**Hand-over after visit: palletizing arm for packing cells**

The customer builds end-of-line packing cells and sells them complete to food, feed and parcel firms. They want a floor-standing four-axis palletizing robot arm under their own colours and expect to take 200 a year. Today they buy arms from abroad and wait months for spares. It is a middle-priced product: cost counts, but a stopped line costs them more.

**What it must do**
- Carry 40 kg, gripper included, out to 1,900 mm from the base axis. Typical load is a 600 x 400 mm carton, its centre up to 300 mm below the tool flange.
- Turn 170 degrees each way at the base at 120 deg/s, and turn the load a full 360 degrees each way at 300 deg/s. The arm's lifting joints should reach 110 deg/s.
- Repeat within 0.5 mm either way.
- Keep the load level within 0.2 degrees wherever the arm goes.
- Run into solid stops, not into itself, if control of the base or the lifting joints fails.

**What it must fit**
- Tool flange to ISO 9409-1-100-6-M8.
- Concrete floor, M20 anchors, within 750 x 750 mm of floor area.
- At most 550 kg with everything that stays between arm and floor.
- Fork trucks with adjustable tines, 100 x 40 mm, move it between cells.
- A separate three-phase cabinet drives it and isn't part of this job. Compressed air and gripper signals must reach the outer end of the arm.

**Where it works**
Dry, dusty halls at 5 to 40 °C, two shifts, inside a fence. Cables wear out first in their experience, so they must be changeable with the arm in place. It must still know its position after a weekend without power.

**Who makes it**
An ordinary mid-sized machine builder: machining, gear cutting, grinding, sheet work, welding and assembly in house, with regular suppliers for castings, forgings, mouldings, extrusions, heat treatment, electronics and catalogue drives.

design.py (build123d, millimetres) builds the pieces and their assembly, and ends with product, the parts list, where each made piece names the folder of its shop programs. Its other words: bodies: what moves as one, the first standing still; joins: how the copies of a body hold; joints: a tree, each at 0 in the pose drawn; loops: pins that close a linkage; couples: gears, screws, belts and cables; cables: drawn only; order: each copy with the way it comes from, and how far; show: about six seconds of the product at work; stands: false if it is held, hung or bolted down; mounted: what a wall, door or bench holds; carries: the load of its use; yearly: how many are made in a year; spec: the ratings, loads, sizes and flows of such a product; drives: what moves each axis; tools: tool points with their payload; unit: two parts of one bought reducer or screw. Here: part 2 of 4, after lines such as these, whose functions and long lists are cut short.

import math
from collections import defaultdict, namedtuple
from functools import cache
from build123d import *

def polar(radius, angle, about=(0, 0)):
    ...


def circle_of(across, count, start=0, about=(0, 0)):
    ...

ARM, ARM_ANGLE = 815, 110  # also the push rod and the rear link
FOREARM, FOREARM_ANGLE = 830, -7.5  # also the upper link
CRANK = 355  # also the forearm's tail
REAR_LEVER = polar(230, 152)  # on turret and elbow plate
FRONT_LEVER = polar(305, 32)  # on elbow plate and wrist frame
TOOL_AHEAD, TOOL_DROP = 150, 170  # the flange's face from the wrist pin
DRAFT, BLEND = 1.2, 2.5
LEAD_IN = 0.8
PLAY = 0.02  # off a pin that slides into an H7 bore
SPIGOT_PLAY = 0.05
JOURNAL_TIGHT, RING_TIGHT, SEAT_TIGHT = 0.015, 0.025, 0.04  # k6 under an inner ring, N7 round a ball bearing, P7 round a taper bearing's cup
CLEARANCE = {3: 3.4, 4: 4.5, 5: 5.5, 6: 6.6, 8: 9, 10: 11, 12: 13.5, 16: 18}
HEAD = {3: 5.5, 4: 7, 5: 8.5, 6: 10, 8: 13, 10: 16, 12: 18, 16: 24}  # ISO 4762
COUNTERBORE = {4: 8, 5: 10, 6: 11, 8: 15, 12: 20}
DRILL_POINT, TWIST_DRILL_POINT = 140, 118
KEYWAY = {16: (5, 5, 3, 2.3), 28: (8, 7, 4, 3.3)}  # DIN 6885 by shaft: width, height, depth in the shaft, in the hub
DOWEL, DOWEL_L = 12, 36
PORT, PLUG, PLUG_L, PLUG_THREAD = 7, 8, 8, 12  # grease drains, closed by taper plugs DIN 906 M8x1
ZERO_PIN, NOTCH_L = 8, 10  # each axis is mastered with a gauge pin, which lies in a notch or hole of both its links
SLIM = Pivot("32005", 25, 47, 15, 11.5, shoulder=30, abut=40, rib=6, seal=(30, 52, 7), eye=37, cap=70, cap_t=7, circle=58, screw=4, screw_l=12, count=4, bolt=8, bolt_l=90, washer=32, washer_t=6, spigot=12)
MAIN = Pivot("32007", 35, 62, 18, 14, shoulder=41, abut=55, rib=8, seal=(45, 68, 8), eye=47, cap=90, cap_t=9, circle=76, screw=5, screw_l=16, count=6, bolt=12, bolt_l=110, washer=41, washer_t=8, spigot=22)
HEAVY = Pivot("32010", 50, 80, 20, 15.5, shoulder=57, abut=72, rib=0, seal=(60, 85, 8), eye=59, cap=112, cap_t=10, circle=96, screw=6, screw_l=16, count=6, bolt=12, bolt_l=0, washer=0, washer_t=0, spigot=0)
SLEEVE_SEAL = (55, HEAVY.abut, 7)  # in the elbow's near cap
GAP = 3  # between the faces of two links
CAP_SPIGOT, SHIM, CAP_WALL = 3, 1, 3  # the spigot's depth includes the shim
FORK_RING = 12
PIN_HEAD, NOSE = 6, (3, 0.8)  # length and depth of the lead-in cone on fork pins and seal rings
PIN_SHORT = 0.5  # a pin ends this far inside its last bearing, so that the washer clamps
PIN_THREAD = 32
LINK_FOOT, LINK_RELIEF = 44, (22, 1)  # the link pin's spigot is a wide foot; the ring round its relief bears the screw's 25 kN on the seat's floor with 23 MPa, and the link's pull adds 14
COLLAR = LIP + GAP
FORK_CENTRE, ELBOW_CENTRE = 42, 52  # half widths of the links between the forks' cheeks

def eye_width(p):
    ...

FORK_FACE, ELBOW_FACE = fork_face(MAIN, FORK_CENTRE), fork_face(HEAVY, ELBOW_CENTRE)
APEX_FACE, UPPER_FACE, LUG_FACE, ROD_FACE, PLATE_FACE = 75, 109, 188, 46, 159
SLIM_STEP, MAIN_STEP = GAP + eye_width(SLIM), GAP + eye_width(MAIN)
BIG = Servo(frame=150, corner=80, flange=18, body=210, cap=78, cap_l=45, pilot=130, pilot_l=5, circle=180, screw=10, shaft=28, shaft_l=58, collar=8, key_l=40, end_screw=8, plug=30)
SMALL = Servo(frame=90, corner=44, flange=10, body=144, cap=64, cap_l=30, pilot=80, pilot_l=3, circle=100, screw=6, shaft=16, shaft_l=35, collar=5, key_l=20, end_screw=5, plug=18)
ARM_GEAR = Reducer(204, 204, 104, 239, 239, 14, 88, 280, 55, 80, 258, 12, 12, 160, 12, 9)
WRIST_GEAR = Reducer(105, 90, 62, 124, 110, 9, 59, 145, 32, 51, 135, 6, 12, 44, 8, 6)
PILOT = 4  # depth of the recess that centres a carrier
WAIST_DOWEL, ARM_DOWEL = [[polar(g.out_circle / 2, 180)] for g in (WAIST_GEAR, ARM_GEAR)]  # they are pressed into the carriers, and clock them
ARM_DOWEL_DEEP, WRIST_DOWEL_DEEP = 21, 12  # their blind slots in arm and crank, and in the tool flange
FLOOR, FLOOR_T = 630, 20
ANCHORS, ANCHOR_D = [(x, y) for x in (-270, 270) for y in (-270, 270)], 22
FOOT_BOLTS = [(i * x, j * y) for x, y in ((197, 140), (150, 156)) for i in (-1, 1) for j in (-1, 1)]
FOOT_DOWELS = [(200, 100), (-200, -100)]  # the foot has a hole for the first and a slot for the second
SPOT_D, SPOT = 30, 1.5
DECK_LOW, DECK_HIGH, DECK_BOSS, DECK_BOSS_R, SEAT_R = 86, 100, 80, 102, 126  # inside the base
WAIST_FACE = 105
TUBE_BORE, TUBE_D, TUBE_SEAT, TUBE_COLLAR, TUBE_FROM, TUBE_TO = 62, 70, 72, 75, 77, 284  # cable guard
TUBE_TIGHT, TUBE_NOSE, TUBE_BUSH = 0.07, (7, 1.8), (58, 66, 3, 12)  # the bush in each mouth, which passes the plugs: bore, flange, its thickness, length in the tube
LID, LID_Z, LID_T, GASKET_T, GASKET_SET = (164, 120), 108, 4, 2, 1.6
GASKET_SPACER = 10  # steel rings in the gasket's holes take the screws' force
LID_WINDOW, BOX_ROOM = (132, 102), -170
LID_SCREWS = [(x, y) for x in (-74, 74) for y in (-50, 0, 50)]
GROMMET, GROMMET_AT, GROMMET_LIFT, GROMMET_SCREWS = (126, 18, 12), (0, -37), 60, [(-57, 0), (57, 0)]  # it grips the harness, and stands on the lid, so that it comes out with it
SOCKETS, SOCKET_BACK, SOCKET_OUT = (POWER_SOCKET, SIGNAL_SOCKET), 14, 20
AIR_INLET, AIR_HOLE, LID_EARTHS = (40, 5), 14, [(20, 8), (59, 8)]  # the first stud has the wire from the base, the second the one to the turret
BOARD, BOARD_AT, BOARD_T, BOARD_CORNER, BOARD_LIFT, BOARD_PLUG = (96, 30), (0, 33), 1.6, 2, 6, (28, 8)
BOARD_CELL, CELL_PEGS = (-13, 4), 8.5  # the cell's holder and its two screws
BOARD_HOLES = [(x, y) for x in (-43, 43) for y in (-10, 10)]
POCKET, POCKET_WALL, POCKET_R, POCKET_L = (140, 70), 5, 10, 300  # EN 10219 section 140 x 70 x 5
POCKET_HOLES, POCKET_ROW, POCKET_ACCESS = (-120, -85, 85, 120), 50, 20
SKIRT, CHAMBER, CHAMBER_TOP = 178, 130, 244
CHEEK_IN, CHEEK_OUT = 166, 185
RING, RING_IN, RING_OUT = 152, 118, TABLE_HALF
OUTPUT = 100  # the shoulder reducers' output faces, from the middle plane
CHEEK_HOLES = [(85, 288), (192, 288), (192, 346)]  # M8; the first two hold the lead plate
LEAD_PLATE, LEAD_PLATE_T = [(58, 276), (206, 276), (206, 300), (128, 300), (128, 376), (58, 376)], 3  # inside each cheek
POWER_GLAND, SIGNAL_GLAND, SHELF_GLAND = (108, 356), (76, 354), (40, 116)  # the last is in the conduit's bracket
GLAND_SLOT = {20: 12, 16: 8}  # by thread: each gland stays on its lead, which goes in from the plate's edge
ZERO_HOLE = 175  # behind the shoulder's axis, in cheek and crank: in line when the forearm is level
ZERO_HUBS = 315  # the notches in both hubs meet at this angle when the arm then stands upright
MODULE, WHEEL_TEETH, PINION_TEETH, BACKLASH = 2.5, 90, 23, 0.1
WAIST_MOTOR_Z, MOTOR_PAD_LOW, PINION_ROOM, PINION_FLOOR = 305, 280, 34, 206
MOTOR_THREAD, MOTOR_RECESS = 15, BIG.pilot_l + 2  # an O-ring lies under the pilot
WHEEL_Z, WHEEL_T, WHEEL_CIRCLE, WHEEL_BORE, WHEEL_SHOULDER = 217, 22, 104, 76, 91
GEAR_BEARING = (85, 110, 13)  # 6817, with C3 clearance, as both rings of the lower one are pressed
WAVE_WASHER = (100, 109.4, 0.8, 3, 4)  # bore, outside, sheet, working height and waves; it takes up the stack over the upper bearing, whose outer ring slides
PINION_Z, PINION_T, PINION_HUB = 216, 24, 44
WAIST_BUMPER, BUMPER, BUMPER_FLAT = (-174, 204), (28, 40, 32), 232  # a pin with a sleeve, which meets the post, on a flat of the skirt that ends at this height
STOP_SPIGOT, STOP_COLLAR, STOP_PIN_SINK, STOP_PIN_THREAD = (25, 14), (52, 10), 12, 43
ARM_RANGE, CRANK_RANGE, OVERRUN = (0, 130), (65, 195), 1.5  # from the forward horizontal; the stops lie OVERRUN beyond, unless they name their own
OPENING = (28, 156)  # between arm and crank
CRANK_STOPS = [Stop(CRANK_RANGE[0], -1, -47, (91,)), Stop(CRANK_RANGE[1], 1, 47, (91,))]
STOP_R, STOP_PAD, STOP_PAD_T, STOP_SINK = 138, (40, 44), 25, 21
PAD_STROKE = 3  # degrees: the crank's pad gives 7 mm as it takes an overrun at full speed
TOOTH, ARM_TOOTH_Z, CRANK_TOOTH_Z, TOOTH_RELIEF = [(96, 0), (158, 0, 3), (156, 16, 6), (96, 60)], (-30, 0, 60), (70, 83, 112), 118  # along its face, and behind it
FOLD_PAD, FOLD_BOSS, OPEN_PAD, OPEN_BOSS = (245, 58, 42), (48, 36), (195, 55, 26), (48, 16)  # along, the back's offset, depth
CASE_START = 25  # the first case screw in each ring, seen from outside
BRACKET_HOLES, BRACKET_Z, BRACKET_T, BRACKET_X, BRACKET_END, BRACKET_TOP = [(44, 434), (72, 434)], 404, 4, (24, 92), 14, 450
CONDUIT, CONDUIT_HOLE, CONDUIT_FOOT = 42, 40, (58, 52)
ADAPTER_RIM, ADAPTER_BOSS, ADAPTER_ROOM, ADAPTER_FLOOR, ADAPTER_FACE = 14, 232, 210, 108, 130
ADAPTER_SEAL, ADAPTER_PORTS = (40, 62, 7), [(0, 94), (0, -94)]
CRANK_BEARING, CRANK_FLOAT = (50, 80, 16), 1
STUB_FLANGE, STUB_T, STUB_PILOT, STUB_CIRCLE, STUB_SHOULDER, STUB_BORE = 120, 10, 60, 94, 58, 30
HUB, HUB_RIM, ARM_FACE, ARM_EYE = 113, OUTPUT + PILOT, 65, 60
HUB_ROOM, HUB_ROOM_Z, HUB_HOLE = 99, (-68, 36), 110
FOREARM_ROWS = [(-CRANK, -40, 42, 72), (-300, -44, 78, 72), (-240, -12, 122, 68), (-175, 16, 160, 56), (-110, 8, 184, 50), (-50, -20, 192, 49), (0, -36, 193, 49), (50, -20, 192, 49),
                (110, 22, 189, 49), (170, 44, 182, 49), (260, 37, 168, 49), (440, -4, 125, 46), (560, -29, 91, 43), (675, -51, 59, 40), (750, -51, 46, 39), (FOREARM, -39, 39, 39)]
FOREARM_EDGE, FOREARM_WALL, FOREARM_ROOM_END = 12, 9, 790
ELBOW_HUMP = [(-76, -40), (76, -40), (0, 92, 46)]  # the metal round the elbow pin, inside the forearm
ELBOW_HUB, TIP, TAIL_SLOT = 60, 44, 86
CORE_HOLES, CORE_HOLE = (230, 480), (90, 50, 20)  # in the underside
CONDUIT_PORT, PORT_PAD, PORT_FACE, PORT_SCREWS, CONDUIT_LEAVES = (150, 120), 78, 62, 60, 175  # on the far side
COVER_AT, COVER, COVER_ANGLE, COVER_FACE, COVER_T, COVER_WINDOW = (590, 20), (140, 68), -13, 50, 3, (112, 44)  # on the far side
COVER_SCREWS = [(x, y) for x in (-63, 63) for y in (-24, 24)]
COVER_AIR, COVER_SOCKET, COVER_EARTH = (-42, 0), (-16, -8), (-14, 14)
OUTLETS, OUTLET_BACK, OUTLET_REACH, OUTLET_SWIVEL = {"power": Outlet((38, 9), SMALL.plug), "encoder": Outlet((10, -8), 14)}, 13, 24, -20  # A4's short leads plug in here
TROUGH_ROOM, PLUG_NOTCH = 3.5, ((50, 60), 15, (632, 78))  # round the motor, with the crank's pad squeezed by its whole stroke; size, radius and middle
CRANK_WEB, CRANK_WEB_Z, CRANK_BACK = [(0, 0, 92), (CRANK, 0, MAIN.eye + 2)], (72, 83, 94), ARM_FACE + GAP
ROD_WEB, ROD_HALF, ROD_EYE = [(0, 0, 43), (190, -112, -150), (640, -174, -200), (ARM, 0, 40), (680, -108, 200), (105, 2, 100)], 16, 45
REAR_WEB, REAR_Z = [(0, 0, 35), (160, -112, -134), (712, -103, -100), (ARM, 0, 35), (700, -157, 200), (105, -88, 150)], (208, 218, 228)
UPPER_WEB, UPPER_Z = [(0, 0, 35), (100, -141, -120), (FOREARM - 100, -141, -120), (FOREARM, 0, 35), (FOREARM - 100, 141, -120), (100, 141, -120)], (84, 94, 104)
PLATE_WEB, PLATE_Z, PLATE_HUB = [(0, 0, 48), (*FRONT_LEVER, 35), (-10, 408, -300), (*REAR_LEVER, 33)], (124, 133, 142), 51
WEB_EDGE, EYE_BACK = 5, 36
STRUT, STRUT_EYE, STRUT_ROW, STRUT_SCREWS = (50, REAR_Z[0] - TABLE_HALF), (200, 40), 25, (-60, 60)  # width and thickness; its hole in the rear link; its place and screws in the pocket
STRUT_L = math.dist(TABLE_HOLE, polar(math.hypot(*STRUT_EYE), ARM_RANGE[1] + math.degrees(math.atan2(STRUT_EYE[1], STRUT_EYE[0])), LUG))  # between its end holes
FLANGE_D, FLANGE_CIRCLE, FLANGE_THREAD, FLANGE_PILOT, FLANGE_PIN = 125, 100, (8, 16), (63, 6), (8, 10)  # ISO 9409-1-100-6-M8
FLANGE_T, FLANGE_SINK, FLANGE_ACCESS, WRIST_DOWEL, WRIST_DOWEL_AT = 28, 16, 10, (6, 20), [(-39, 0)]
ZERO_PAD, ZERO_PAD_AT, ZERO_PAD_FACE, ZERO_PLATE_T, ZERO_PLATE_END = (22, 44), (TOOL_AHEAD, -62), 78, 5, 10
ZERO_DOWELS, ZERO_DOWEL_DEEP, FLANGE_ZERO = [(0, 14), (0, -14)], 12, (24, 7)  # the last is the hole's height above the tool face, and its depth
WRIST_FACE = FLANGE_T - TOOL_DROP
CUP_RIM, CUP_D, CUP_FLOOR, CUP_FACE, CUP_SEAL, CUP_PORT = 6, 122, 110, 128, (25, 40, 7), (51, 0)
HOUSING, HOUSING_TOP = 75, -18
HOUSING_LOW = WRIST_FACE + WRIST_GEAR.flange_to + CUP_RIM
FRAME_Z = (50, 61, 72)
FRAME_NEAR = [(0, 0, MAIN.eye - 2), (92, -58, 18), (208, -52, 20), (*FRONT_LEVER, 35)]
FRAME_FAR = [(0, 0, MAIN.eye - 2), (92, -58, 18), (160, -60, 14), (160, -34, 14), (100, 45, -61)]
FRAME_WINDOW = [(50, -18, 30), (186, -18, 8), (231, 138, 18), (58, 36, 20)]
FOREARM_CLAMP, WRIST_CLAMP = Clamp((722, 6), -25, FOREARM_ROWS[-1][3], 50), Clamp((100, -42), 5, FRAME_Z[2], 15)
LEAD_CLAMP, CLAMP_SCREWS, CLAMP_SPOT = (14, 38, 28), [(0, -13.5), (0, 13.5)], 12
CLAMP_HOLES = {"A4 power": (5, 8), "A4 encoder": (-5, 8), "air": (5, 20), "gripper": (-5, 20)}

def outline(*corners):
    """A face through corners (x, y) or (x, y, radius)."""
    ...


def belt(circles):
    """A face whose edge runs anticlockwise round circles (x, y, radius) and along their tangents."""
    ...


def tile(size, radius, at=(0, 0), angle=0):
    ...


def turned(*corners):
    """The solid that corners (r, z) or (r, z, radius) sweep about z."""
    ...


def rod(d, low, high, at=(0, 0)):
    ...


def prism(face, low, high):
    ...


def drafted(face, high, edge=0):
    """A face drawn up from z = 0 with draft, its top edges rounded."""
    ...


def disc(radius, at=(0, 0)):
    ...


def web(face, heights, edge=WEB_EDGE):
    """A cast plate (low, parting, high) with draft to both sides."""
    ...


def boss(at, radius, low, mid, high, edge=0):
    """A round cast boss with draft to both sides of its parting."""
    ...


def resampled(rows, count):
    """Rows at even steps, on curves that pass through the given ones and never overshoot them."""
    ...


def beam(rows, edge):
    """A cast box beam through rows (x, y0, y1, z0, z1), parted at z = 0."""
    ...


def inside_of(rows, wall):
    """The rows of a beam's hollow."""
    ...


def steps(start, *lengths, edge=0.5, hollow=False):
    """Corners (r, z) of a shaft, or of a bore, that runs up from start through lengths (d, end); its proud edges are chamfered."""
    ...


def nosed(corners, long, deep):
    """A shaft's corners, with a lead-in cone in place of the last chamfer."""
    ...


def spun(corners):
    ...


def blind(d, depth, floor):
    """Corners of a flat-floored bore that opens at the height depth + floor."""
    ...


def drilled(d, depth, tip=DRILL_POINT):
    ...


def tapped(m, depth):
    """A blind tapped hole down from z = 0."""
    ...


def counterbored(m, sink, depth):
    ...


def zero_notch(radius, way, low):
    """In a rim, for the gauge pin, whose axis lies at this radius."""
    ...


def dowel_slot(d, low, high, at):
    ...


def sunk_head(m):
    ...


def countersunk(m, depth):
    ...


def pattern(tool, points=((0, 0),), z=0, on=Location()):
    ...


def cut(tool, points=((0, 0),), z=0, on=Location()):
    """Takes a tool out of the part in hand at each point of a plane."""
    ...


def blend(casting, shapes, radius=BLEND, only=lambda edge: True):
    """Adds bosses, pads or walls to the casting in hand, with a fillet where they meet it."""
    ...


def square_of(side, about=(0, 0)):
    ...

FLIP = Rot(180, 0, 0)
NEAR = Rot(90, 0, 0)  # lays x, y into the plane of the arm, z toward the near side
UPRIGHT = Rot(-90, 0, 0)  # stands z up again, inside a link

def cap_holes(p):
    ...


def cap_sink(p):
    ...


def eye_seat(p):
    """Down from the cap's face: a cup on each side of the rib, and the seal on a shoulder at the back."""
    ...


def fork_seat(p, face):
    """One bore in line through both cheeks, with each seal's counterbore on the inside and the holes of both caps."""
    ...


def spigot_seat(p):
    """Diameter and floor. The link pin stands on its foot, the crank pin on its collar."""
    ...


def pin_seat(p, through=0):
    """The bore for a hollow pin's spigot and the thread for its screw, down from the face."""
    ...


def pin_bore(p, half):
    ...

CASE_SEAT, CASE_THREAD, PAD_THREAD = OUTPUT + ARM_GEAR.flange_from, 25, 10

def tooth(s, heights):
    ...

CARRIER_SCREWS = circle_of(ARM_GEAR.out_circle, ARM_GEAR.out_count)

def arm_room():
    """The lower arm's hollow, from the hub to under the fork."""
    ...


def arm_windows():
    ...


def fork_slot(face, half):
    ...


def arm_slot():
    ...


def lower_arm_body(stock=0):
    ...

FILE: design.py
def make_lower_arm():
    seat = ARM_FACE - STUB_T
    with BuildPart() as arm:
        add(lower_arm_body())
        add([arm_room(), *arm_windows(), arm_slot()], mode=Mode.SUBTRACT)
        carrier_seat = [FLIP * spun(blind(ARM_GEAR.carrier, PILOT, OUTPUT)), rod(HUB_HOLE, -OUTPUT, HUB_ROOM_Z[0] + 1), *pattern(rod(12, -OUTPUT, HUB_ROOM_Z[0] + 1), CARRIER_SCREWS),
                        dowel_slot(DOWEL, -OUTPUT, ARM_DOWEL_DEEP - OUTPUT, *ARM_DOWEL)]
        stub_seat = [rod(STUB_FLANGE + 1, seat, ARM_FACE), spun(blind(STUB_PILOT, seat - HUB_ROOM_Z[1] + 1, HUB_ROOM_Z[1] - 1)), *pattern(rod(8, HUB_ROOM_Z[1] - 1, seat), circle_of(STUB_CIRCLE, 6))]
        add([*carrier_seat, *stub_seat, zero_notch(HUB - 1, ZERO_HUBS - 90, ARM_FACE - NOTCH_L), Pos(ARM, 0) * fork_seat(HEAVY, ELBOW_FACE)], mode=Mode.SUBTRACT)
    return arm.part


def forearm_rows():
    return resampled([(x, y0, y1, -half, half) for x, y0, y1, half in FOREARM_ROWS], 30)


ON_COVER = Pos(*COVER_AT, -COVER_FACE) * Rot(0, 0, COVER_ANGLE) * FLIP
ON_PORT = Pos(*CONDUIT_PORT, -PORT_FACE) * FLIP
OPENED = Rot(0, 0, 180 - OPENING[1] - OVERRUN) * Pos(-OPEN_PAD[0], OPEN_PAD[1] + STOP_PAD_T)  # the seat under the tail, on the parting
OPEN_SEAT = OPENED * Rot(90 - DRAFT, 0, 0) * Pos(0, OPEN_PAD[2]) * Rot(0, 0, 90)
ON_TOOL = Pos(TOOL_AHEAD, 0) * UPRIGHT  # in the wrist frame: z up along the flange's axis, from the wrist pin's height
FOREARM_HUBS = [(-CRANK, MAIN.eye, FORK_FACE), (0, ELBOW_HUB, ELBOW_CENTRE), (FOREARM, TIP, FORK_CENTRE)]


def servo_section(s, room=0):
    """A servo's body: a square with cut corners."""
    half = s.frame / 2 + room
    flat = (s.corner + room) * math.sqrt(2) - half
    return outline(*[(i * x, j * y, 6 + room) for i, j in ((1, 1), (-1, 1), (-1, -1), (1, -1)) for x, y in (((half, flat), (flat, half)) if i == j else ((flat, half), (half, flat)))])


def clamp_seat(clamp):
    """The spot faces under a clamp's standoffs; the leads run along x."""
    return Pos(*clamp.at, SPOT - clamp.side) * Rot(0, 0, clamp.heading) * FLIP


def trough(wall=0):
    """About the wrist motor, where it stands when the crank has run into its stop."""
    (size, radius, at), room, top = PLUG_NOTCH, TROUGH_ROOM + wall, SMALL.body + SMALL.cap_l
    motor, cap = Pos(FOREARM, 0) * Rot(0, 0, 180 - CRANK_RANGE[0] + OVERRUN + PAD_STROKE) * ON_TOOL * Pos(0, 0, WRIST_FACE + CUP_FACE + room), SMALL.cap / 2 + 2 + room
    with BuildPart() as head:
        add(prism(servo_section(SMALL, room), SMALL.body / 3, SMALL.body))
        fillet(head.edges().group_by(Axis.Z)[-1], 6)
        add(turned((0, SMALL.body), (cap, SMALL.body), (cap, top, 9), (0, top)))
    with BuildPart() as hollow:
        add([motor * head.part, prism(tile([side + 2 * wall for side in size], radius + wall, at), -COVER_FACE - 10, 0)])
    return hollow.part


@cache
def forearm_room():
    """The forearm's hollow, which passes over the elbow hub and under the trough."""
    ends = [disc(TAIL_SLOT + FOREARM_WALL + 3, (-CRANK, 0)), outline(*ELBOW_HUMP), tile((120, 120), 1, (FOREARM_ROOM_END + 60, 0))]
    return beam(inside_of(forearm_rows(), FOREARM_WALL), 6) - [trough(FOREARM_WALL), *(prism(face, -FORK_FACE, FORK_FACE) for face in ends)]


def forearm_windows(reach=1):
    """Core holes in the underside, the conduit's port and the window under the cover, which spares the trough's wall; reach carries them on into the sand."""
    underside = [min(forearm_rows(), key=lambda row: abs(row[0] - x))[1] for x in CORE_HOLES]
    holes = [Pos(x, y + 35) * NEAR * prism(tile(CORE_HOLE[:2], CORE_HOLE[2]), 0, 60 + reach) for x, y in zip(CORE_HOLES, underside)]
    return [*holes, ON_PORT * rod(CONDUIT_HOLE, -45, reach), ON_COVER * prism(tile(COVER_WINDOW, 12), -20, reach) - trough(FOREARM_WALL)]


def forearm_body(stock=0):
    with BuildPart() as arm:
        add(beam(forearm_rows(), FOREARM_EDGE))
        hubs = [boss((x, 0), radius, -half - stock, 0, half + stock) for x, radius, half in FOREARM_HUBS]
        port_pad = ON_PORT * Pos(0, 0, -30) * drafted(tile((PORT_PAD, PORT_PAD), 10, angle=-CONDUIT_LEAVES), 30 + stock)
        cover_pad = ON_COVER * Pos(0, 0, -18) * drafted(tile(COVER, 8), 18 + stock)
        blend(arm, [*hubs, port_pad, cover_pad])
        add(OPENED * drafted(tile(OPEN_BOSS, 1, (0, OPEN_BOSS[1] / 2)), OPEN_PAD[2] + STOP_PAD[0] / 2 + 1))
    return arm.part


def tail_slot():
    return fork_slot(disc(TAIL_SLOT, (-CRANK, 0)), FORK_CENTRE + GAP)


PORT_HOLES = circle_of(PORT_SCREWS * math.sqrt(2), 4, 45 - CONDUIT_LEAVES)


def make_forearm():
    with BuildPart() as arm:
        add(forearm_body())
        add([forearm_room(), *forearm_windows(), tail_slot(), trough()], mode=Mode.SUBTRACT)
        bores = [Pos(-CRANK, 0) * fork_seat(MAIN, FORK_FACE), pin_bore(HEAVY, ELBOW_CENTRE), Pos(FOREARM, 0) * pin_bore(MAIN, FORK_CENTRE)]
        threads = pattern(tapped(5, 11), PORT_HOLES, on=ON_PORT) + pattern(tapped(5, 11), COVER_SCREWS, on=ON_COVER) + [OPEN_SEAT * tapped(6, PAD_THREAD)]
        threads += pattern(rod(5, -FOREARM_WALL, 0) + rod(CLAMP_SPOT, 0, SPOT + 1), CLAMP_SCREWS, on=clamp_seat(FOREARM_CLAMP))
        add(bores + threads, mode=Mode.SUBTRACT)
    return arm.part


def link_casting(circles, heights, eyes, stock):
    """A web with its eyes (centre, radius, low, high), which are faced on both sides."""
    with BuildPart() as link:
        add(web(belt(circles), heights))
        for at, radius, low, high in eyes:
            blend(link, boss(at, radius, low - stock, heights[1], high + stock))
    return link.part


CRANK_EYES = [((0, 0), HUB, CRANK_BACK, HUB_RIM), ((CRANK, 0), MAIN.eye + 4, ROD_FACE + GAP, ROD_FACE + MAIN_STEP)]
CRANK_BEARING_Z = CRANK_BACK + 4
FOLDED = Rot(0, 0, OVERRUN - OPENING[0]) * Pos(FOLD_PAD[0], FOLD_PAD[1] + STOP_PAD_T - 1, CRANK_WEB_Z[1])  # the seat on the crank's boss, on the parting
FOLD_SEAT, FOLD_LOW = FOLDED * Rot(90 + DRAFT, 0, 0) * Pos(0, FOLD_PAD[2] - CRANK_WEB_Z[1]) * Rot(0, 0, 90), FOLD_PAD[2] - STOP_PAD[0] / 2 - 1


def crank_casting(stock=0):
    with BuildPart() as crank:
        add(link_casting(CRANK_WEB, CRANK_WEB_Z, CRANK_EYES, stock))
        relief = NEAR * prism(outline((0, HUB_RIM - 1), (TOOTH_RELIEF, HUB_RIM - 1, 2), (TOOTH_RELIEF + 1, RING_IN), (0, RING_IN)), -HUB, HUB)
        add([tooth(s, CRANK_TOOTH_Z) - Rot(0, 0, s.tooth) * relief for s in CRANK_STOPS])
        blend(crank, FOLDED * drafted(tile(FOLD_BOSS, 3, (0, FOLD_BOSS[1] / 2)), CRANK_WEB_Z[1] - FOLD_LOW).mirror(Plane.XY), 2)
    return crank.part


def make_crank():
    with BuildPart() as crank:
        add(crank_casting())
        cut(spun(blind(ARM_GEAR.carrier, PILOT, OUTPUT)))
        cut(rod(CRANK_BEARING[1] - 8, CRANK_BACK, OUTPUT) + spun(blind(CRANK_BEARING[1] - RING_TIGHT, OUTPUT - CRANK_BEARING_Z, CRANK_BEARING_Z)))
        cut(rod(12, CRANK_BACK, OUTPUT), CARRIER_SCREWS)
        cut(dowel_slot(DOWEL, OUTPUT - ARM_DOWEL_DEEP, OUTPUT, *ARM_DOWEL))
        cut(rod(ZERO_PIN, CRANK_WEB_Z[0], CRANK_WEB_Z[2]), [(ZERO_HOLE, 0)])
        cut(zero_notch(HUB - 1, ZERO_HUBS - 180, CRANK_BACK))
        cut(tapped(6, PAD_THREAD), on=FOLD_SEAT)
        cut(eye_seat(MAIN), [(CRANK, 0)], ROD_FACE + MAIN_STEP)
    return crank.part


ROD_EYES = [((0, 0), ROD_EYE, -ROD_HALF - 4, ROD_FACE), ((ARM, 0), ROD_EYE - 3, -FORK_CENTRE, FORK_CENTRE)]
ROD_Z = (-ROD_HALF, 0, ROD_HALF)


def make_push_rod():
    with BuildPart() as link:
        add(link_casting(ROD_WEB, ROD_Z, ROD_EYES, 0))
        cut(pin_seat(MAIN, ROD_FACE + ROD_HALF + 4), z=ROD_FACE)
        cut(pin_bore(MAIN, FORK_CENTRE), [(ARM, 0)])
    return link.part


REAR_EYES = [((x, 0), SLIM.eye, LUG_FACE + GAP, LUG_FACE + SLIM_STEP) for x in (0, ARM)]


def make_rear_link():
    with BuildPart() as link:
        add(link_casting(REAR_WEB, REAR_Z, REAR_EYES, 0))
        cut(eye_seat(SLIM), [(0, 0), (ARM, 0)], LUG_FACE + SLIM_STEP)
        cut(rod(CLEARANCE[10], REAR_Z[0], REAR_Z[2]), [STRUT_EYE])
    return link.part


UPPER_EYES = [((0, 0), SLIM.eye, UPPER_FACE - EYE_BACK, UPPER_FACE), ((FOREARM, 0), SLIM.eye, APEX_FACE + GAP, APEX_FACE + SLIM_STEP)]

def make_upper_link():
    with BuildPart() as link:
        add(link_casting(UPPER_WEB, UPPER_Z, UPPER_EYES, 0))
        cut(pin_seat(SLIM, EYE_BACK), z=UPPER_FACE)
        cut(eye_seat(SLIM), [(FOREARM, 0)], APEX_FACE + SLIM_STEP)
    return link.part


PLATE_EYES = [((0, 0), PLATE_HUB, PLATE_FACE - eye_width(MAIN), PLATE_FACE), (FRONT_LEVER, SLIM.eye, UPPER_FACE + GAP, UPPER_FACE + SLIM_STEP), (REAR_LEVER, SLIM.eye, PLATE_Z[0] - 4, LUG_FACE)]


def make_elbow_plate():
    with BuildPart() as plate:
        add(link_casting(PLATE_WEB, PLATE_Z, PLATE_EYES, 0))
        cut(eye_seat(MAIN), z=PLATE_FACE)
        cut(eye_seat(SLIM), [FRONT_LEVER], UPPER_FACE + SLIM_STEP)
        cut(pin_seat(SLIM), [REAR_LEVER], LUG_FACE)
    return plate.part


WRIST_SCREWS = circle_of(WRIST_GEAR.circle, WRIST_GEAR.count, 15)
ON_ZERO_PAD = Pos(*ZERO_PAD_AT, -ZERO_PAD_FACE) * FLIP  # y points down


def wrist_casting(stock=0):
    low, mid, high = FRAME_Z
    window = outline(*FRAME_WINDOW)
    with BuildPart() as frame:
        add(web(belt(FRAME_NEAR), FRAME_Z, 4))
        cut(Pos(0, 0, high + 1) * drafted(window, high - low + 2).mirror(Plane.XY))
        add(web(belt(FRAME_FAR), FRAME_Z, 4).mirror(Plane.XY))
        hub = boss((0, 0), MAIN.eye, FORK_CENTRE + GAP, mid - 2, FORK_FACE + stock)
        blend(frame, [hub, hub.mirror(Plane.XY), boss(FRONT_LEVER, SLIM.eye, APEX_FACE - EYE_BACK, mid, APEX_FACE + stock)])
        add(ON_TOOL * turned((0, HOUSING_LOW - stock), (HOUSING, HOUSING_LOW - stock), (HOUSING, HOUSING_TOP - 2, 4), (0, HOUSING_TOP - 2)))
        add(prism(outline((58, -58, 8), (TOOL_AHEAD, -70), (TOOL_AHEAD, HOUSING_TOP - 6), (58, HOUSING_TOP - 6, 8)), -low - 4, low + 4))
        add(prism(outline((TOOL_AHEAD, -66), (222, -66, 8), (230, HOUSING_TOP - 6, 8), (TOOL_AHEAD, HOUSING_TOP - 6)), 0, low + 4))
        add(ON_ZERO_PAD * Pos(0, 0, -10) * drafted(tile(ZERO_PAD, 4), 10 + stock))
        cut(ON_TOOL * rod(CUP_D - 8, HOUSING_LOW - stock, HOUSING_TOP + 1))
    return frame.part


def make_wrist_frame():
    with BuildPart() as frame:
        add(wrist_casting())
        cut(FLIP * spun(blind(CUP_D, HOUSING_TOP + 5 - HOUSING_LOW, -HOUSING_TOP - 5)), on=ON_TOOL)
        cut(FLIP * tapped(6, 18), WRIST_SCREWS, HOUSING_LOW, ON_TOOL)
        cut(drilled(WRIST_DOWEL[0], ZERO_DOWEL_DEEP + 1), ZERO_DOWELS, on=ON_ZERO_PAD)
        cut(tapped(5, 11), on=ON_ZERO_PAD)
        cut(tapped(5, 11) + rod(CLAMP_SPOT, 0, SPOT + 1), CLAMP_SCREWS, on=clamp_seat(WRIST_CLAMP))
        cut(fork_seat(MAIN, FORK_FACE))
        cut(pin_seat(SLIM, EYE_BACK), [FRONT_LEVER], APEX_FACE)
    return frame.part


# ======== Plate, sheet and section
def make_floor_plate():
    with BuildPart() as plate:
        add(prism(tile((FLOOR, FLOOR), 5), 0, FLOOR_T))
        cut(rod(ANCHOR_D, 0, FLOOR_T), ANCHORS)
        cut(rod(16, 0, FLOOR_T), FOOT_BOLTS)
        cut(rod(DOWEL, 0, FLOOR_T), FOOT_DOWELS)
    return plate.part


def make_fork_pocket():
    width, height = POCKET
    with BuildPart() as pocket:
        with BuildSketch(Plane.YZ):
            RectangleRounded(width, height, POCKET_R)
            RectangleRounded(width - 2 * POCKET_WALL, height - 2 * POCKET_WALL, POCKET_R - POCKET_WALL, mode=Mode.SUBTRACT)
        extrude(amount=POCKET_L / 2, both=True)
        cut(rod(CLEARANCE[12], -height / 2, 0) + rod(POCKET_ACCESS, 0, height / 2), [(x, POCKET_ROW) for x in POCKET_HOLES])
        cut(rod(CLEARANCE[10], 0, height / 2), [(x, STRUT_ROW) for x in STRUT_SCREWS])
    return pocket.part


def make_transport_strut():
    """One end has a plain hole, for the screw into the table, the other a thread, for the screw through the rear link."""
    (width, thick), end = STRUT, STRUT_L / 2
    with BuildPart() as strut:
        add(prism(tile((STRUT_L + width, width), 5), -thick / 2, thick / 2))
        cut(rod(CLEARANCE[10], -thick / 2, thick / 2), [(-end, 0)])
        cut(rod(10, -thick / 2, thick / 2), [(end, 0)])
        cut(tapped(10, 28), [(x, 0) for x in STRUT_SCREWS], on=Pos(0, width / 2, 0) * UPRIGHT)
    return strut.part


def socket_screws(s):
    return square_of(s.pitch, s.at)


STANDOFFS = [(BOARD_AT[0] + x, BOARD_AT[1] + y) for x, y in BOARD_HOLES]
GROMMET_POSTS = [(GROMMET_AT[0] + x, GROMMET_AT[1] + y) for x, y in GROMMET_SCREWS]


def make_connector_lid():
    with BuildPart() as lid:
        add(prism(tile(LID, 8), 0, LID_T))
        cut(rod(CLEARANCE[5], 0, LID_T), LID_SCREWS)
        for s in SOCKETS:
            cut(rod(s.hole, 0, LID_T), [s.at])
            cut(rod(s.screw, 0, LID_T), socket_screws(s))
        cut(rod(AIR_HOLE, 0, LID_T), [AIR_INLET])
        cut(rod(3, 0, LID_T), STANDOFFS)
        cut(rod(5, 0, LID_T), LID_EARTHS + GROMMET_POSTS)
    return lid.part


def make_lid_gasket():
    with BuildPart() as gasket:
        add(prism(tile(LID, 8), 0, GASKET_T))
        cut(prism(tile(LID_WINDOW, 10), 0, GASKET_T))
        cut(rod(GASKET_SPACER + 0.2, 0, GASKET_T), LID_SCREWS)
    return gasket.part


def make_battery_board():
    with BuildPart() as board:
        add(prism(tile(BOARD, BOARD_CORNER), 0, BOARD_T))
        cut(rod(3.2, 0, BOARD_T), BOARD_HOLES + circle_of(2 * CELL_PEGS, 2, 0, BOARD_CELL))
    return board.part


def make_forearm_cover():
    with BuildPart() as cover:
        add(prism(tile(COVER, 8), 0, COVER_T))
        cut(rod(CLEARANCE[5], 0, COVER_T), COVER_SCREWS)
        cut(rod(16, 0, COVER_T), [COVER_SOCKET, *(outlet.at for outlet in OUTLETS.values())])
        cut(rod(AIR_HOLE, 0, COVER_T), [COVER_AIR])
        cut(rod(5, 0, COVER_T), [COVER_EARTH])
    return cover.part


def keyhole(d, way, thick):
    """A gland's hole, with a slot toward the edge."""
    half = GLAND_SLOT[d] / 2
    return Rot(0, 0, way) * (rod(d, 0, thick) + prism(outline((0, -half), (2 * d, -half), (2 * d, half), (0, half)), 0, thick))


def make_lead_plate():
    with BuildPart() as plate:
        add(prism(outline(*LEAD_PLATE), 0, LEAD_PLATE_T))
        cut(rod(CLEARANCE[8], 0, LEAD_PLATE_T), CHEEK_HOLES[:2])
        cut(keyhole(20, 90, LEAD_PLATE_T), [POWER_GLAND])
        cut(keyhole(16, 90, LEAD_PLATE_T), [SIGNAL_GLAND])
    return plate.part


ZERO_DROP = TOOL_DROP - FLANGE_ZERO[0] + ZERO_PAD_AT[1]  # from the plate's screw to the gauge pin
ZERO_PLATE = (ZERO_PAD[0], ZERO_PAD[1] / 2 + ZERO_DROP + ZERO_PLATE_END)
ZERO_PLATE_AT = (0, (ZERO_PLATE[1] - ZERO_PAD[1]) / 2)


def make_zero_plate():
    with BuildPart() as plate:
        add(prism(tile(ZERO_PLATE, 4, ZERO_PLATE_AT), 0, ZERO_PLATE_T))
        cut(rod(CLEARANCE[5], 0, ZERO_PLATE_T))
        cut(rod(WRIST_DOWEL[0], 0, ZERO_PLATE_T, ZERO_DOWELS[0]))
        cut(dowel_slot(WRIST_DOWEL[0], 0, ZERO_PLATE_T, ZERO_DOWELS[1]))
        cut(rod(ZERO_PIN, 0, ZERO_PLATE_T), [(0, ZERO_DROP)])
    return plate.part


BRACKET_BEND = BRACKET_T
BRACKET_PLACE = Pos(BRACKET_X[0], CHEEK_IN, BRACKET_Z)  # the origin is the heel, where the shelf's underside meets the cheek
BRACKET_W, BRACKET_REACH, BRACKET_HIGH = BRACKET_X[1] - BRACKET_X[0], CHEEK_IN - BRACKET_END, BRACKET_TOP - BRACKET_Z


def make_conduit_bracket():
    t = BRACKET_T
    with BuildPart() as bracket:
        extrude(Plane.YZ * outline((-BRACKET_REACH, 0), (0, 0, BRACKET_BEND + t), (0, BRACKET_HIGH), (-t, BRACKET_HIGH), (-t, t, BRACKET_BEND), (-BRACKET_REACH, t)), BRACKET_W)
        cut(rod(CONDUIT_HOLE + 0.5, 0, t), [(CONDUIT_FOOT[0] - BRACKET_X[0], CONDUIT_FOOT[1] - CHEEK_IN)])
        cut(keyhole(16, 180, t), [(SHELF_GLAND[0] - BRACKET_X[0], SHELF_GLAND[1] - CHEEK_IN)])
        cut(rod(CLEARANCE[8], 0, t), [(x - BRACKET_X[0], z - BRACKET_Z) for x, z in BRACKET_HOLES], on=NEAR)
    return bracket.part


# ======== Turned pieces. Each *_shape() gives the corners (r, z) of the outside and of the bore
def lathe_part(outside, bore=None):
    return spun(outside) - spun(bore) if bore else spun(outside)


def guard_tube_shape():
    collar, seat = DECK_BOSS - TUBE_FROM, WAIST_FACE - TUBE_FROM - 1
    outside = steps(0, (TUBE_COLLAR, collar), (TUBE_SEAT + TUBE_TIGHT, seat), (TUBE_D, TUBE_TO - TUBE_FROM), edge=0.6)
    return nosed(outside, *TUBE_NOSE), steps(0, (TUBE_BORE, TUBE_TO - TUBE_FROM), edge=0.6, hollow=True)


def make_guard_tube():
    with BuildPart() as tube:
        add(lathe_part(*guard_tube_shape()))
    return tube.part


def tip_diameter(teeth):
    return MODULE * (teeth + 2)


def toothing(teeth):
    """The outline of an involute spur gear of 20 degrees, with a tooth on +x."""
    pitch = MODULE * teeth / 2
    base, root, tip = pitch * math.cos(math.radians(20)), pitch - 1.25 * MODULE, pitch + MODULE
    involute = lambda r: math.degrees(math.tan(a := math.acos(min(base / r, 1))) - a)
    half = lambda r: math.degrees((math.pi * MODULE / 2 - BACKLASH) / 2 / pitch) + involute(pitch) - involute(r)
    radii = [max(base, root) + (tip - max(base, root)) * k / 4 for k in range(5)]
    edges = []
    for a in (360 * k / teeth for k in range(teeth)):
        for side in (-1, 1):
            edges.append(Edge.make_spline([Vector(polar(r, a + side * half(r))) for r in radii]))
            if root < base:
                edges.append(Edge.make_line(polar(root, a + side * half(root)), polar(base, a + side * half(base))))
        edges.append(Edge.make_three_point_arc(*(polar(tip, a + f * half(tip)) for f in (-1, 0, 1))))
        edges.append(Edge.make_three_point_arc(polar(root, a + half(root)), polar(root, a + 180 / teeth), polar(root, a + 360 / teeth - half(root))))
    return Face(Wire(edges))


WHEEL_SCREWS, WHEEL_PILOT = circle_of(WHEEL_CIRCLE, 6), 88


def centre_gear_shape():
    shoulder = CHAMBER_TOP - WHEEL_Z
    top = shoulder + GEAR_BEARING[2]
    return steps(0, (tip_diameter(WHEEL_TEETH), WHEEL_T), (WHEEL_SHOULDER, shoulder), (GEAR_BEARING[0] + JOURNAL_TIGHT, top)), steps(0, (WHEEL_PILOT, PILOT), (WHEEL_BORE, top), hollow=True)


def make_centre_gear():
    outside, bore = centre_gear_shape()
    with BuildPart() as gear:
        extrude(toothing(WHEEL_TEETH), WHEEL_T, dir=(0, 0, 1))
        add(spun(outside[4:]))
        add([spun(bore), *pattern(counterbored(6, 6.4, WHEEL_T), WHEEL_SCREWS, WHEEL_T)], mode=Mode.SUBTRACT)
    return gear.part


PINION_L = WAIST_MOTOR_Z - BIG.collar - PINION_Z


def pinion_shape():
    return steps(0, (tip_diameter(PINION_TEETH), PINION_T), (PINION_HUB, PINION_L)), steps(0, (BIG.shaft, PINION_L), hollow=True)


def keyway(shaft, low, high):
    wide, _, _, deep = KEYWAY[shaft]
    return prism(outline((0, -wide / 2), (shaft / 2 + deep, -wide / 2), (shaft / 2 + deep, wide / 2), (0, wide / 2)), low, high)


def make_waist_pinion():
    outside, bore = pinion_shape()
    with BuildPart() as pinion:
        extrude(toothing(PINION_TEETH), PINION_T, dir=(0, 0, 1))
        add(spun(outside[4:]))
        cut(spun(bore) + keyway(BIG.shaft, 0, PINION_L))
    return pinion.part


def shoulder_adapter_shape():
    """From the reducer case's flange outward."""
    g, z = ARM_GEAR, -ARM_GEAR.flange_to
    outside = steps(0, (g.flange, ADAPTER_RIM), (ADAPTER_BOSS, ADAPTER_FACE + z), edge=1.5)
    bore = steps(0, (g.spigot, g.case_to + z + 0.5), (ADAPTER_ROOM, ADAPTER_FLOOR + z), (ADAPTER_SEAL[1], ADAPTER_FACE + z - BIG.pilot_l - 1), (BIG.pilot, ADAPTER_FACE + z), edge=LEAD_IN, hollow=True)
    return outside, bore


ADAPTER_T = ADAPTER_FACE - ARM_GEAR.flange_to


def make_shoulder_adapter():
    with BuildPart() as adapter:
        add(lathe_part(*shoulder_adapter_shape()))
        cut(rod(CLEARANCE[12], 0, ADAPTER_RIM), circle_of(ARM_GEAR.circle, ARM_GEAR.count, CASE_START))
        cut(tapped(10, MOTOR_THREAD), circle_of(BIG.circle, 4, 45), ADAPTER_T)
        cut(rod(6, ADAPTER_FLOOR - ARM_GEAR.flange_to, ADAPTER_T), ADAPTER_PORTS)
    return adapter.part


CUP_T, CUP_THREAD = CUP_FACE - WRIST_GEAR.flange_to, 12


def wrist_adapter_shape():
    g, z = WRIST_GEAR, -WRIST_GEAR.flange_to
    outside = steps(0, (2 * HOUSING, CUP_RIM), (CUP_D - SPIGOT_PLAY, CUP_T))
    bore = steps(0, (g.spigot, CUP_FLOOR + z), (CUP_SEAL[1], CUP_T - SMALL.pilot_l - 1), (SMALL.pilot, CUP_T), edge=LEAD_IN, hollow=True)
    return outside, bore


def make_wrist_adapter():
    floor = CUP_FLOOR - WRIST_GEAR.flange_to
    with BuildPart() as adapter:
        add(lathe_part(*wrist_adapter_shape()))
        cut(rod(CLEARANCE[6], 0, CUP_RIM), WRIST_SCREWS)
        cut(tapped(6, CUP_THREAD), circle_of(SMALL.circle, 4, 45), CUP_T)
        cut(rod(6, floor, CUP_T), [CUP_PORT])
    return adapter.part


def tool_flange_shape():
    """From the tool face upward; the pilot bore and the carrier's recess are blind."""
    return steps(0, (FLANGE_D, FLANGE_T + PILOT), edge=1), None


FLANGE_THREADS, FLANGE_PINS, FLANGE_SCREWS = circle_of(FLANGE_CIRCLE, 6, 30), [(FLANGE_CIRCLE / 2, 0)], circle_of(WRIST_GEAR.out_circle, WRIST_GEAR.out_count, 30)
ON_FLANGE_RIM = Pos(0, FLANGE_D / 2, FLANGE_ZERO[0]) * UPRIGHT


def make_tool_flange():
    with BuildPart() as flange:
        add(lathe_part(*tool_flange_shape()))
        cut(spun(blind(WRIST_GEAR.carrier, PILOT, FLANGE_T)))
        cut(spun(blind(*FLANGE_PILOT, -FLANGE_PILOT[1])), on=FLIP)
        cut(tapped(*FLANGE_THREAD), FLANGE_THREADS, on=FLIP)
        cut(drilled(*FLANGE_PIN), FLANGE_PINS, on=FLIP)
        cut(counterbored(8, FLANGE_SINK, FLANGE_T), FLANGE_SCREWS, on=FLIP)
        cut(dowel_slot(WRIST_DOWEL[0], FLANGE_T - WRIST_DOWEL_DEEP, FLANGE_T, *WRIST_DOWEL_AT))
        cut(rod(FLANGE_ACCESS, 0, FLANGE_T))
        cut(drilled(ZERO_PIN, FLANGE_ZERO[1], TWIST_DRILL_POINT), on=ON_FLANGE_RIM)
    return flange.part


def crank_stub_shape():
    """From the seat in the arm's hub toward the crank."""
    shoulder = CRANK_BEARING_Z - CRANK_FLOAT - ARM_FACE + STUB_T
    top = shoulder + CRANK_BEARING[2] + 2 * CRANK_FLOAT
    return steps(-6, (STUB_PILOT - SPIGOT_PLAY, 0), (STUB_FLANGE, STUB_T), (STUB_SHOULDER, shoulder), (CRANK_BEARING[0] - PLAY, top), edge=LEAD_IN), steps(-6, (STUB_BORE, top), hollow=True)


def make_crank_stub():
    with BuildPart() as stub:
        add(lathe_part(*crank_stub_shape()))
        cut(countersunk(8, STUB_T), circle_of(STUB_CIRCLE, 6), STUB_T)
    return stub.part


def hollow_pin_shape(p):
    """Spigot, collar for the seal, and journal; z = 0 on the face of the link that carries it."""
    top = COLLAR + 2 * p.wide + p.rib - PIN_SHORT
    return steps(-p.spigot, (spigot_seat(p)[0] - PLAY, 0), (p.seal[0], COLLAR), (p.bore - PLAY, top)), steps(-p.spigot, (CLEARANCE[p.bolt], top), hollow=True)


def make_link_pin():
    with BuildPart() as pin:
        add(lathe_part(*hollow_pin_shape(SLIM)))
        cut(rod(LINK_RELIEF[0], 0, LINK_RELIEF[1]), z=-SLIM.spigot)
    return pin.part


def make_crank_pin():
    with BuildPart() as pin:
        add(lathe_part(*hollow_pin_shape(MAIN)))
    return pin.part


def spacer_shape(p, stock=0):
    return steps(0, (p.shoulder, p.rib + stock), edge=0.3 + stock), steps(0, (p.bore + SPIGOT_PLAY, p.rib + stock), edge=0.3 + stock, hollow=True)


def make_link_spacer():
    with BuildPart() as spacer:
        add(lathe_part(*spacer_shape(SLIM)))
    return spacer.part


def make_pivot_spacer():
    with BuildPart() as spacer:
        add(lathe_part(*spacer_shape(MAIN)))
    return spacer.part


STOP_PIN_END = STOP_COLLAR[1] + BUMPER[2]


def stop_pin_shape():
    """Spigot, collar, and the shank that the sleeve is bonded on; z = 0 on the skirt's flat."""
    spigot, deep = STOP_SPIGOT
    return steps(-deep, (spigot - SPIGOT_PLAY, 0), STOP_COLLAR, (BUMPER[0] - 2 * SPIGOT_PLAY, STOP_PIN_END), edge=LEAD_IN), steps(-deep, (CLEARANCE[12], STOP_PIN_END), hollow=True)


def make_stop_pin():
    with BuildPart() as pin:
        add(lathe_part(*stop_pin_shape()))
        cut(rod(COUNTERBORE[12], -STOP_PIN_SINK, 0), z=STOP_PIN_END)
    return pin.part


FORK_BEARINGS, ELBOW_BEARINGS, PLATE_BEARINGS = FORK_FACE - CAP_SPIGOT, ELBOW_FACE - CAP_SPIGOT, PLATE_FACE - CAP_SPIGOT  # their outer ends


def fork_pin_shape():
    """It slides through cones, rings and link, which its end screw then clamps against the head."""
    return nosed(steps(-FORK_BEARINGS - PIN_HEAD, (MAIN.shoulder, -FORK_BEARINGS), (MAIN.bore - PLAY, FORK_BEARINGS - PIN_SHORT), edge=0.5), *NOSE), None


def elbow_pin_shape():
    return nosed(steps(-ELBOW_BEARINGS - PIN_HEAD, (HEAVY.shoulder, -ELBOW_BEARINGS), (HEAVY.bore - PLAY, ELBOW_BEARINGS - 1), (MAIN.bore - PLAY, PLATE_BEARINGS - PIN_SHORT), edge=LEAD_IN), *NOSE), None


def make_fork_pin():
    with BuildPart() as pin:
        add(lathe_part(*fork_pin_shape()))
        cut(tapped(MAIN.bolt, PIN_THREAD), z=FORK_BEARINGS - PIN_SHORT)
    return pin.part


def make_elbow_pin():
    with BuildPart() as pin:
        add(lathe_part(*elbow_pin_shape()))
        cut(tapped(MAIN.bolt, PIN_THREAD), z=PLATE_BEARINGS - PIN_SHORT)
    return pin.part


def seal_ring_shape(p):
    """From the cone toward the link; its nose opens the seal's lip."""
    return nosed(steps(0, (p.seal[0], FORK_RING)), *NOSE), steps(0, (p.bore + SPIGOT_PLAY, FORK_RING), hollow=True)


def make_fork_ring():
    with BuildPart() as ring:
        add(lathe_part(*seal_ring_shape(MAIN)))
    return ring.part


def make_elbow_ring():
    with BuildPart() as ring:
        add(lathe_part(*seal_ring_shape(HEAVY)))
    return ring.part


def elbow_sleeve_shape():
    top = PLATE_BEARINGS - 2 * MAIN.wide - MAIN.rib - ELBOW_BEARINGS
    return steps(0, (SLEEVE_SEAL[0], CAP_SPIGOT + HEAVY.cap_t + 2), (MAIN.seal[0], top)), steps(0, (MAIN.bore, top), hollow=True)


def make_elbow_sleeve():
    with BuildPart() as sleeve:
        add(lathe_part(*elbow_sleeve_shape()))
    return sleeve.part


def washer_shape(p):
    hole, head = CLEARANCE[p.bolt] / 2, sunk_head(p.bolt) / 2
    return steps(0, (p.washer, p.washer_t)), [(hole, 0), (hole, p.washer_t - head + hole), (head, p.washer_t)]


def make_link_washer():
    with BuildPart() as washer:
        add(lathe_part(*washer_shape(SLIM)))
    return washer.part


def make_pivot_washer():
    with BuildPart() as washer:
        add(lathe_part(*washer_shape(MAIN)))
    return washer.part


def cap_shape(p, through=False):
    """In a fork the spigot presses on the bearing's cup through the shim; the recess clears the pin's end, or goes through for a seal."""
    outside = steps(SHIM - CAP_SPIGOT, (p.od - 2 * SPIGOT_PLAY, 0), (p.cap, p.cap_t), edge=LEAD_IN)
    return outside, steps(SHIM - CAP_SPIGOT, (p.abut, p.cap_t), hollow=True)[:4 if through else 2] + ([] if through else [(p.abut / 2, p.cap_t - CAP_WALL)])


def cap(p, through=False):
    with BuildPart() as part:
        add(lathe_part(*cap_shape(p, through)))
        cut(counterbored(p.screw, cap_sink(p), p.cap_t), cap_holes(p), p.cap_t)
    return part.part


def make_link_cap():
    return cap(SLIM)


def make_pivot_cap():
    return cap(MAIN)


def make_elbow_cap():
    return cap(HEAVY)


def make_elbow_seal_cap():
    return cap(HEAVY, through=True)


def hexagon(across, low, high):
    return prism(outline(*circle_of(across / math.cos(math.radians(30)), 6, 30)), low, high)


HEX_KEY = {3: 2.5, 4: 3, 5: 4, 6: 5, 8: 6, 10: 8, 12: 10, 16: 14}


def make_cap_screw(m, length):
    with BuildPart() as screw:
        add(turned((0, -length), (m / 2 - 0.4, -length), (m / 2, 0.4 - length), (m / 2, 0), (HEAD[m] / 2, 0), (HEAD[m] / 2, 0.9 * m), (HEAD[m] / 2 - 0.1 * m, m), (0, m)))
        cut(hexagon(HEX_KEY[m], 0.45 * m, m))
    return screw.part


def make_countersunk_screw(m, length):
    with BuildPart() as screw:
        add(turned((0, -length), (0.4 * m, -length), (m / 2, 0.1 * m - length), (m / 2, (m - sunk_head(m)) / 2), (sunk_head(m) / 2, 0), (0, 0)))
        cut(hexagon(HEX_KEY[m] * 0.8, -0.44 * m, 0))
    return screw.part


def make_plain_ring(bore, outside, thick):
    """Shims, spacers, washers and the stop's sleeve."""
    with BuildPart() as ring:
        add(rod(outside, 0, thick))
        cut(rod(bore, 0, thick))
    return ring.part


def make_grease_nipple():
    with BuildPart() as nipple:
        add(turned((0, -5.5), (2.4, -5.5), (3, -4.9), (3, 3), (2.45, 4.4), (2.45, 5.8), (3.25, 6.8), (3.25, 7.9), (1.6, 10.5), (0, 10.5)))
        add(hexagon(7, 0, 3))
    return nipple.part


def make_angled_nipple():
    """Its head leans toward +x."""
    with BuildPart() as nipple:
        add(turned((0, -5.5), (2.4, -5.5), (3, -4.9), (3, 0), (0, 0)))
        add(hexagon(9, 0, 8))
        add(Pos(0, 0, 4.5) * Rot(0, 45, 0) * turned((0, 0), (3, 0), (3, 5), (2.45, 6.4), (2.45, 7.8), (3.25, 8.8), (3.25, 9.9), (1.6, 12.5), (0, 12.5)))
    return nipple.part


def make_drain_plug():
    with BuildPart() as plug:
        add(spun(steps(-PLUG_L, (PLUG, 0), edge=0.6)))
        cut(hexagon(4, -4, 0))
    return plug.part


def make_wave_washer():
    bore, outside, sheet, high, waves = WAVE_WASHER
    wave = lambda d: Edge.make_spline([(*polar(d / 2, a), (high - sheet) / 2 * (1 + math.cos(math.radians(waves * a)))) for a in range(0, 360, 9)], periodic=True)
    with BuildPart() as washer:
        extrude(Face.make_surface_from_curves(wave(bore), wave(outside)), sheet, dir=(0, 0, 1))
    return washer.part


def make_dowel(d, length):
    with BuildPart() as dowel:
        add(spun(steps(0, (d, length), edge=d / 10)))
    return dowel.part


def make_key(s):
    wide, high, _, _ = KEYWAY[s.shaft]
    with BuildPart() as key:
        with BuildSketch():
            SlotOverall(s.key_l, wide)
        extrude(amount=high)
        chamfer(key.faces().sort_by(Axis.Z)[0].edges() + key.faces().sort_by(Axis.Z)[-1].edges(), 0.3)
    return key.part


def key_place(s):
    return Pos(s.shaft / 2 - KEYWAY[s.shaft][2], 0, 4 + s.key_l / 2 - s.shaft_l) * Rot(0, 90, 0)


ROLLER_LEAN, ROLLER_TAPER, ROLLERS = 14, 2, 19


def roller_cone(p):
    """How far the rollers' middles lie from the apex of their cones, and that apex's height."""
    far_off = (p.bore + p.od) / 4 / math.sin(math.radians(ROLLER_LEAN))
    return far_off, 0.47 * p.wide - far_off * math.cos(math.radians(ROLLER_LEAN))


def make_bearing_cup(p):
    _, apex = roller_cone(p)
    race = lambda z: 0.04 + (z - apex) * math.tan(math.radians(ROLLER_LEAN + ROLLER_TAPER))
    with BuildPart() as cup:
        add(turned((race(0), 0), (p.od / 2, 0, 0.6), (p.od / 2, p.cup), (race(p.cup), p.cup)))
    return cup.part

def make_bearing_cone(p):
    far_off, apex = roller_cone(p)
    taper, long = math.tan(math.radians(ROLLER_TAPER)), 0.68 * p.wide
    roller, low, high = 2 * far_off * taper, 0.13 * p.wide, 0.81 * p.wide
    race = lambda z: 0.05 + (z - apex) * math.tan(math.radians(ROLLER_LEAN - ROLLER_TAPER))
    with BuildPart() as cone:
        add(turned((p.bore / 2, 0), (race(low) + 0.12 * roller, 0), (race(low) + 0.12 * roller, low), (race(low), low), (race(high), high), (race(high) + 0.35 * roller, high), (race(high) + 0.35 * roller, p.wide), (p.bore / 2, p.wide, 0.6)))
        with Locations(*[Rot(0, 0, 360 * k / ROLLERS) * Pos(0, 0, apex) * Rot(0, ROLLER_LEAN, 0) * Pos(0, 0, far_off) for k in range(ROLLERS)]):
            Cone((far_off - long / 2) * taper, (far_off + long / 2) * taper, long)
    return cone.part


def make_ball_ring(size, outer):
    """One ring of a sealed ball bearing; the outer one carries the balls and the seals."""
    bore, od, wide = size
    inner_top, pitch, ball = bore + 0.3 * (od - bore), (bore + od) / 4, 0.14 * (od - bore)
    with BuildPart() as ring:
        if outer:
            land = od - 0.3 * (od - bore)
            add(turned((inner_top / 2 + 0.05, 0.6), (land / 2, 0.6), (land / 2, 0), (od / 2, 0, 0.6), (od / 2, wide, 0.6), (land / 2, wide), (land / 2, wide - 0.6), (inner_top / 2 + 0.05, wide - 0.6)))
            add(Pos(0, 0, wide / 2) * Solid.make_torus(pitch, ball))
        else:
            add(turned((bore / 2, 0, 0.6), (inner_top / 2, 0), (inner_top / 2, wide), (bore / 2, wide, 0.6)))
            cut(Solid.make_torus(pitch, ball + 0.05), z=wide / 2)
    return ring.part


def make_lip_seal(d, od, wide):
    """The air side lies on z = 0."""
    r, h = d / 2, (od - d) / 2
    case = [(0.93, 0), (1, 0.1), (1, 0.9), (0.93, 1), (0.76, 1), (0.72, 0.95), (0.72, 0.28)]
    lip = [(0.3, 0.28), (0.25, 0.42), (0.3, 0.56), (0.4, 0.66), (0.36, 0.88), (0.23, 0.95), (0, 0.72), (0.205, 0.28), (0.22, 0)]
    with BuildPart() as seal:
        add(turned(*[(r + a * h, b * wide) for a, b in case], *[(r + a * min(wide, h), b * wide) for a, b in lip]))
    return seal.part


CORD, GROOVE = 2.5, (2, 3.3)  # O-ring; its groove's depth and width


def make_o_ring(bore):
    with BuildPart() as ring:
        Torus((bore + CORD) / 2, CORD / 2)
    return ring.part


def make_stop_pad():
    """The screw's head bears on the pad's steel back."""
    with BuildPart() as pad:
        add(prism(tile(STOP_PAD, 3), 0, STOP_PAD_T))
        cut(counterbored(6, STOP_SINK, STOP_PAD_T), z=STOP_PAD_T)
    return pad.part


# Each line's diameter, its place in the guard tube and in the grommet, a point on its way to the loop under the deck, and its column and row in that loop
Line = namedtuple("Line", "d x y slot via column row")
LINES = {"A1 power": Line(11, -18, 4, 45.5, (-36, 132, 31), 1, 0), "A4 power": Line(8, 5, 7, 34.5, (-44, 106, 70), 3, 2), "A2 power": Line(11, 6, 19, 23.5, (-84, 43, 63), 3, 1),
         "A3 power": Line(11, 6, -19, 11, (-92, 2, 64), -3, 1), "A4 encoder": Line(7, -5, 5, 0.5, (-76, 15, 30), 1, 1), "A2 encoder": Line(7, 22, -1, -8, (-86, -7, 72), 1, 2),
         "A1 encoder": Line(7, -9, 20, -16.5, (-68, -9, 39), 3, 0), "gripper": Line(6, -5, -5, -24.5, (-74, -99, 28), -1, 0), "A3 encoder": Line(7, 19, -12, -32.5, (-64, -81, 72), -1, 2),
         "air": Line(8, 5, -5, -41.5, (-36, -130, 35), -1, 1), "earth": Line(4, -9, -20, -49, (-60, -114, 49), -3, 0)}


def make_harness_grommet():
    wide, high, thick = GROMMET
    with BuildPart() as grommet:
        add(prism(tile((wide, high), 3), 0, thick))
        add([rod(line.d, 0, thick, (-line.slot, 0)) for line in LINES.values()], mode=Mode.SUBTRACT)
        cut(rod(CLEARANCE[5], 0, thick), GROMMET_SCREWS)
    return grommet.part


def make_lead_clamp():
    thick, wide, high = LEAD_CLAMP
    with BuildPart() as clamp:
        add(prism(tile((thick, wide), 3), 0, high))
        add([Plane.YZ * rod(LINES[name].d, -thick, thick, at) for name, at in CLAMP_HOLES.items()], mode=Mode.SUBTRACT)
        cut(rod(CLEARANCE[5], 0, high), CLAMP_SCREWS)
    return clamp.part


def make_tube_bush():
    bore, flange, thick, length = TUBE_BUSH
    with BuildPart() as bush:
        add(turned((bore / 2, -length, 1), (TUBE_BORE / 2 + 0.02, -length, 1), (TUBE_BORE / 2 + 0.02, 0), (flange / 2, 0), (flange / 2, thick, 1), (bore / 2, thick, 2.5)))
    return bush.part


# Servos: the flange's face lies on z = 0, the shaft points down, the sockets face +x
def servo_zones(s):
    """Where the winding and the brake lie, the housing's bore and the rotor's diameter."""
    return (0.17 * s.body, 0.66 * s.body), (0.72 * s.body, 0.92 * s.body), 0.86 * s.frame, 0.5 * s.frame


def socket_height(s):
    return 0.82 * s.body


def socket_reach(s):
    return s.frame / 2 + s.plug / 2


def make_servo_housing(s):
    _, _, bore, _ = servo_zones(s)
    half, body = s.frame / 2, servo_section(s)
    with BuildPart() as housing:
        add(prism(tile((s.frame, s.frame), s.frame / 9), 0, s.flange))
        add(rod(s.pilot - SPIGOT_PLAY, -s.pilot_l, 0))
        add(prism(body, s.flange, s.body))
        fillet(housing.edges().group_by(Axis.Z)[-1], 3)
        seam = prism(tile((2 * s.frame, 2 * s.frame), 1), 0, 1.5) - prism(scale(body, 1 - 2 / s.frame).face(), 0, 1.5)
        add([Pos(0, 0, f * s.body) * seam for f in (0.2, 0.68)], mode=Mode.SUBTRACT)
        add(Pos(0, 0, socket_height(s)) * Rot(0, 90, 0) * (prism(tile((1.4 * s.plug, 1.4 * s.plug), 3), half - 2, half + s.plug / 4) + rod(0.8 * s.plug, half, socket_reach(s))))
        cut(rod(bore, s.flange, 0.94 * s.body))
        cut(rod(s.shaft + 7.1, -s.pilot_l, s.body))
        cut(rod(CLEARANCE[s.screw], 0, s.flange), circle_of(s.circle, 4, 45))
    return housing.part


def make_servo_stator(s):
    (low, high), _, bore, rotor = servo_zones(s)
    with BuildPart() as stator:
        add(turned((rotor / 2 + 4, low - 6, 2), (bore / 2 - 6, low - 6, 2), (bore / 2 - 6, low), (bore / 2, low), (bore / 2, high), (bore / 2 - 6, high), (bore / 2 - 6, high + 6, 2), (rotor / 2 + 4, high + 6, 2),
                   (rotor / 2 + 4, high), (rotor / 2 + 0.7, high), (rotor / 2 + 0.7, low), (rotor / 2 + 4, low)))
    return stator.part


def make_servo_brake(s):
    _, (low, _), bore, _ = servo_zones(s)
    with BuildPart() as brake:
        add(rod(0.85 * bore, low, 0.94 * s.body))
        cut(rod(s.shaft + 8, low, s.body))
    return brake.part


def make_servo_encoder(s):
    with BuildPart() as encoder:
        add(rod(s.cap - 16, s.body, s.body + s.cap_l - 10))
        cut(rod(10.2, s.body, s.body + 14))
    return encoder.part


def encoder_socket(s):
    """Its height, reach and diameter."""
    return s.body + s.cap_l / 2, s.cap / 2 + 8, 0.55 * s.plug
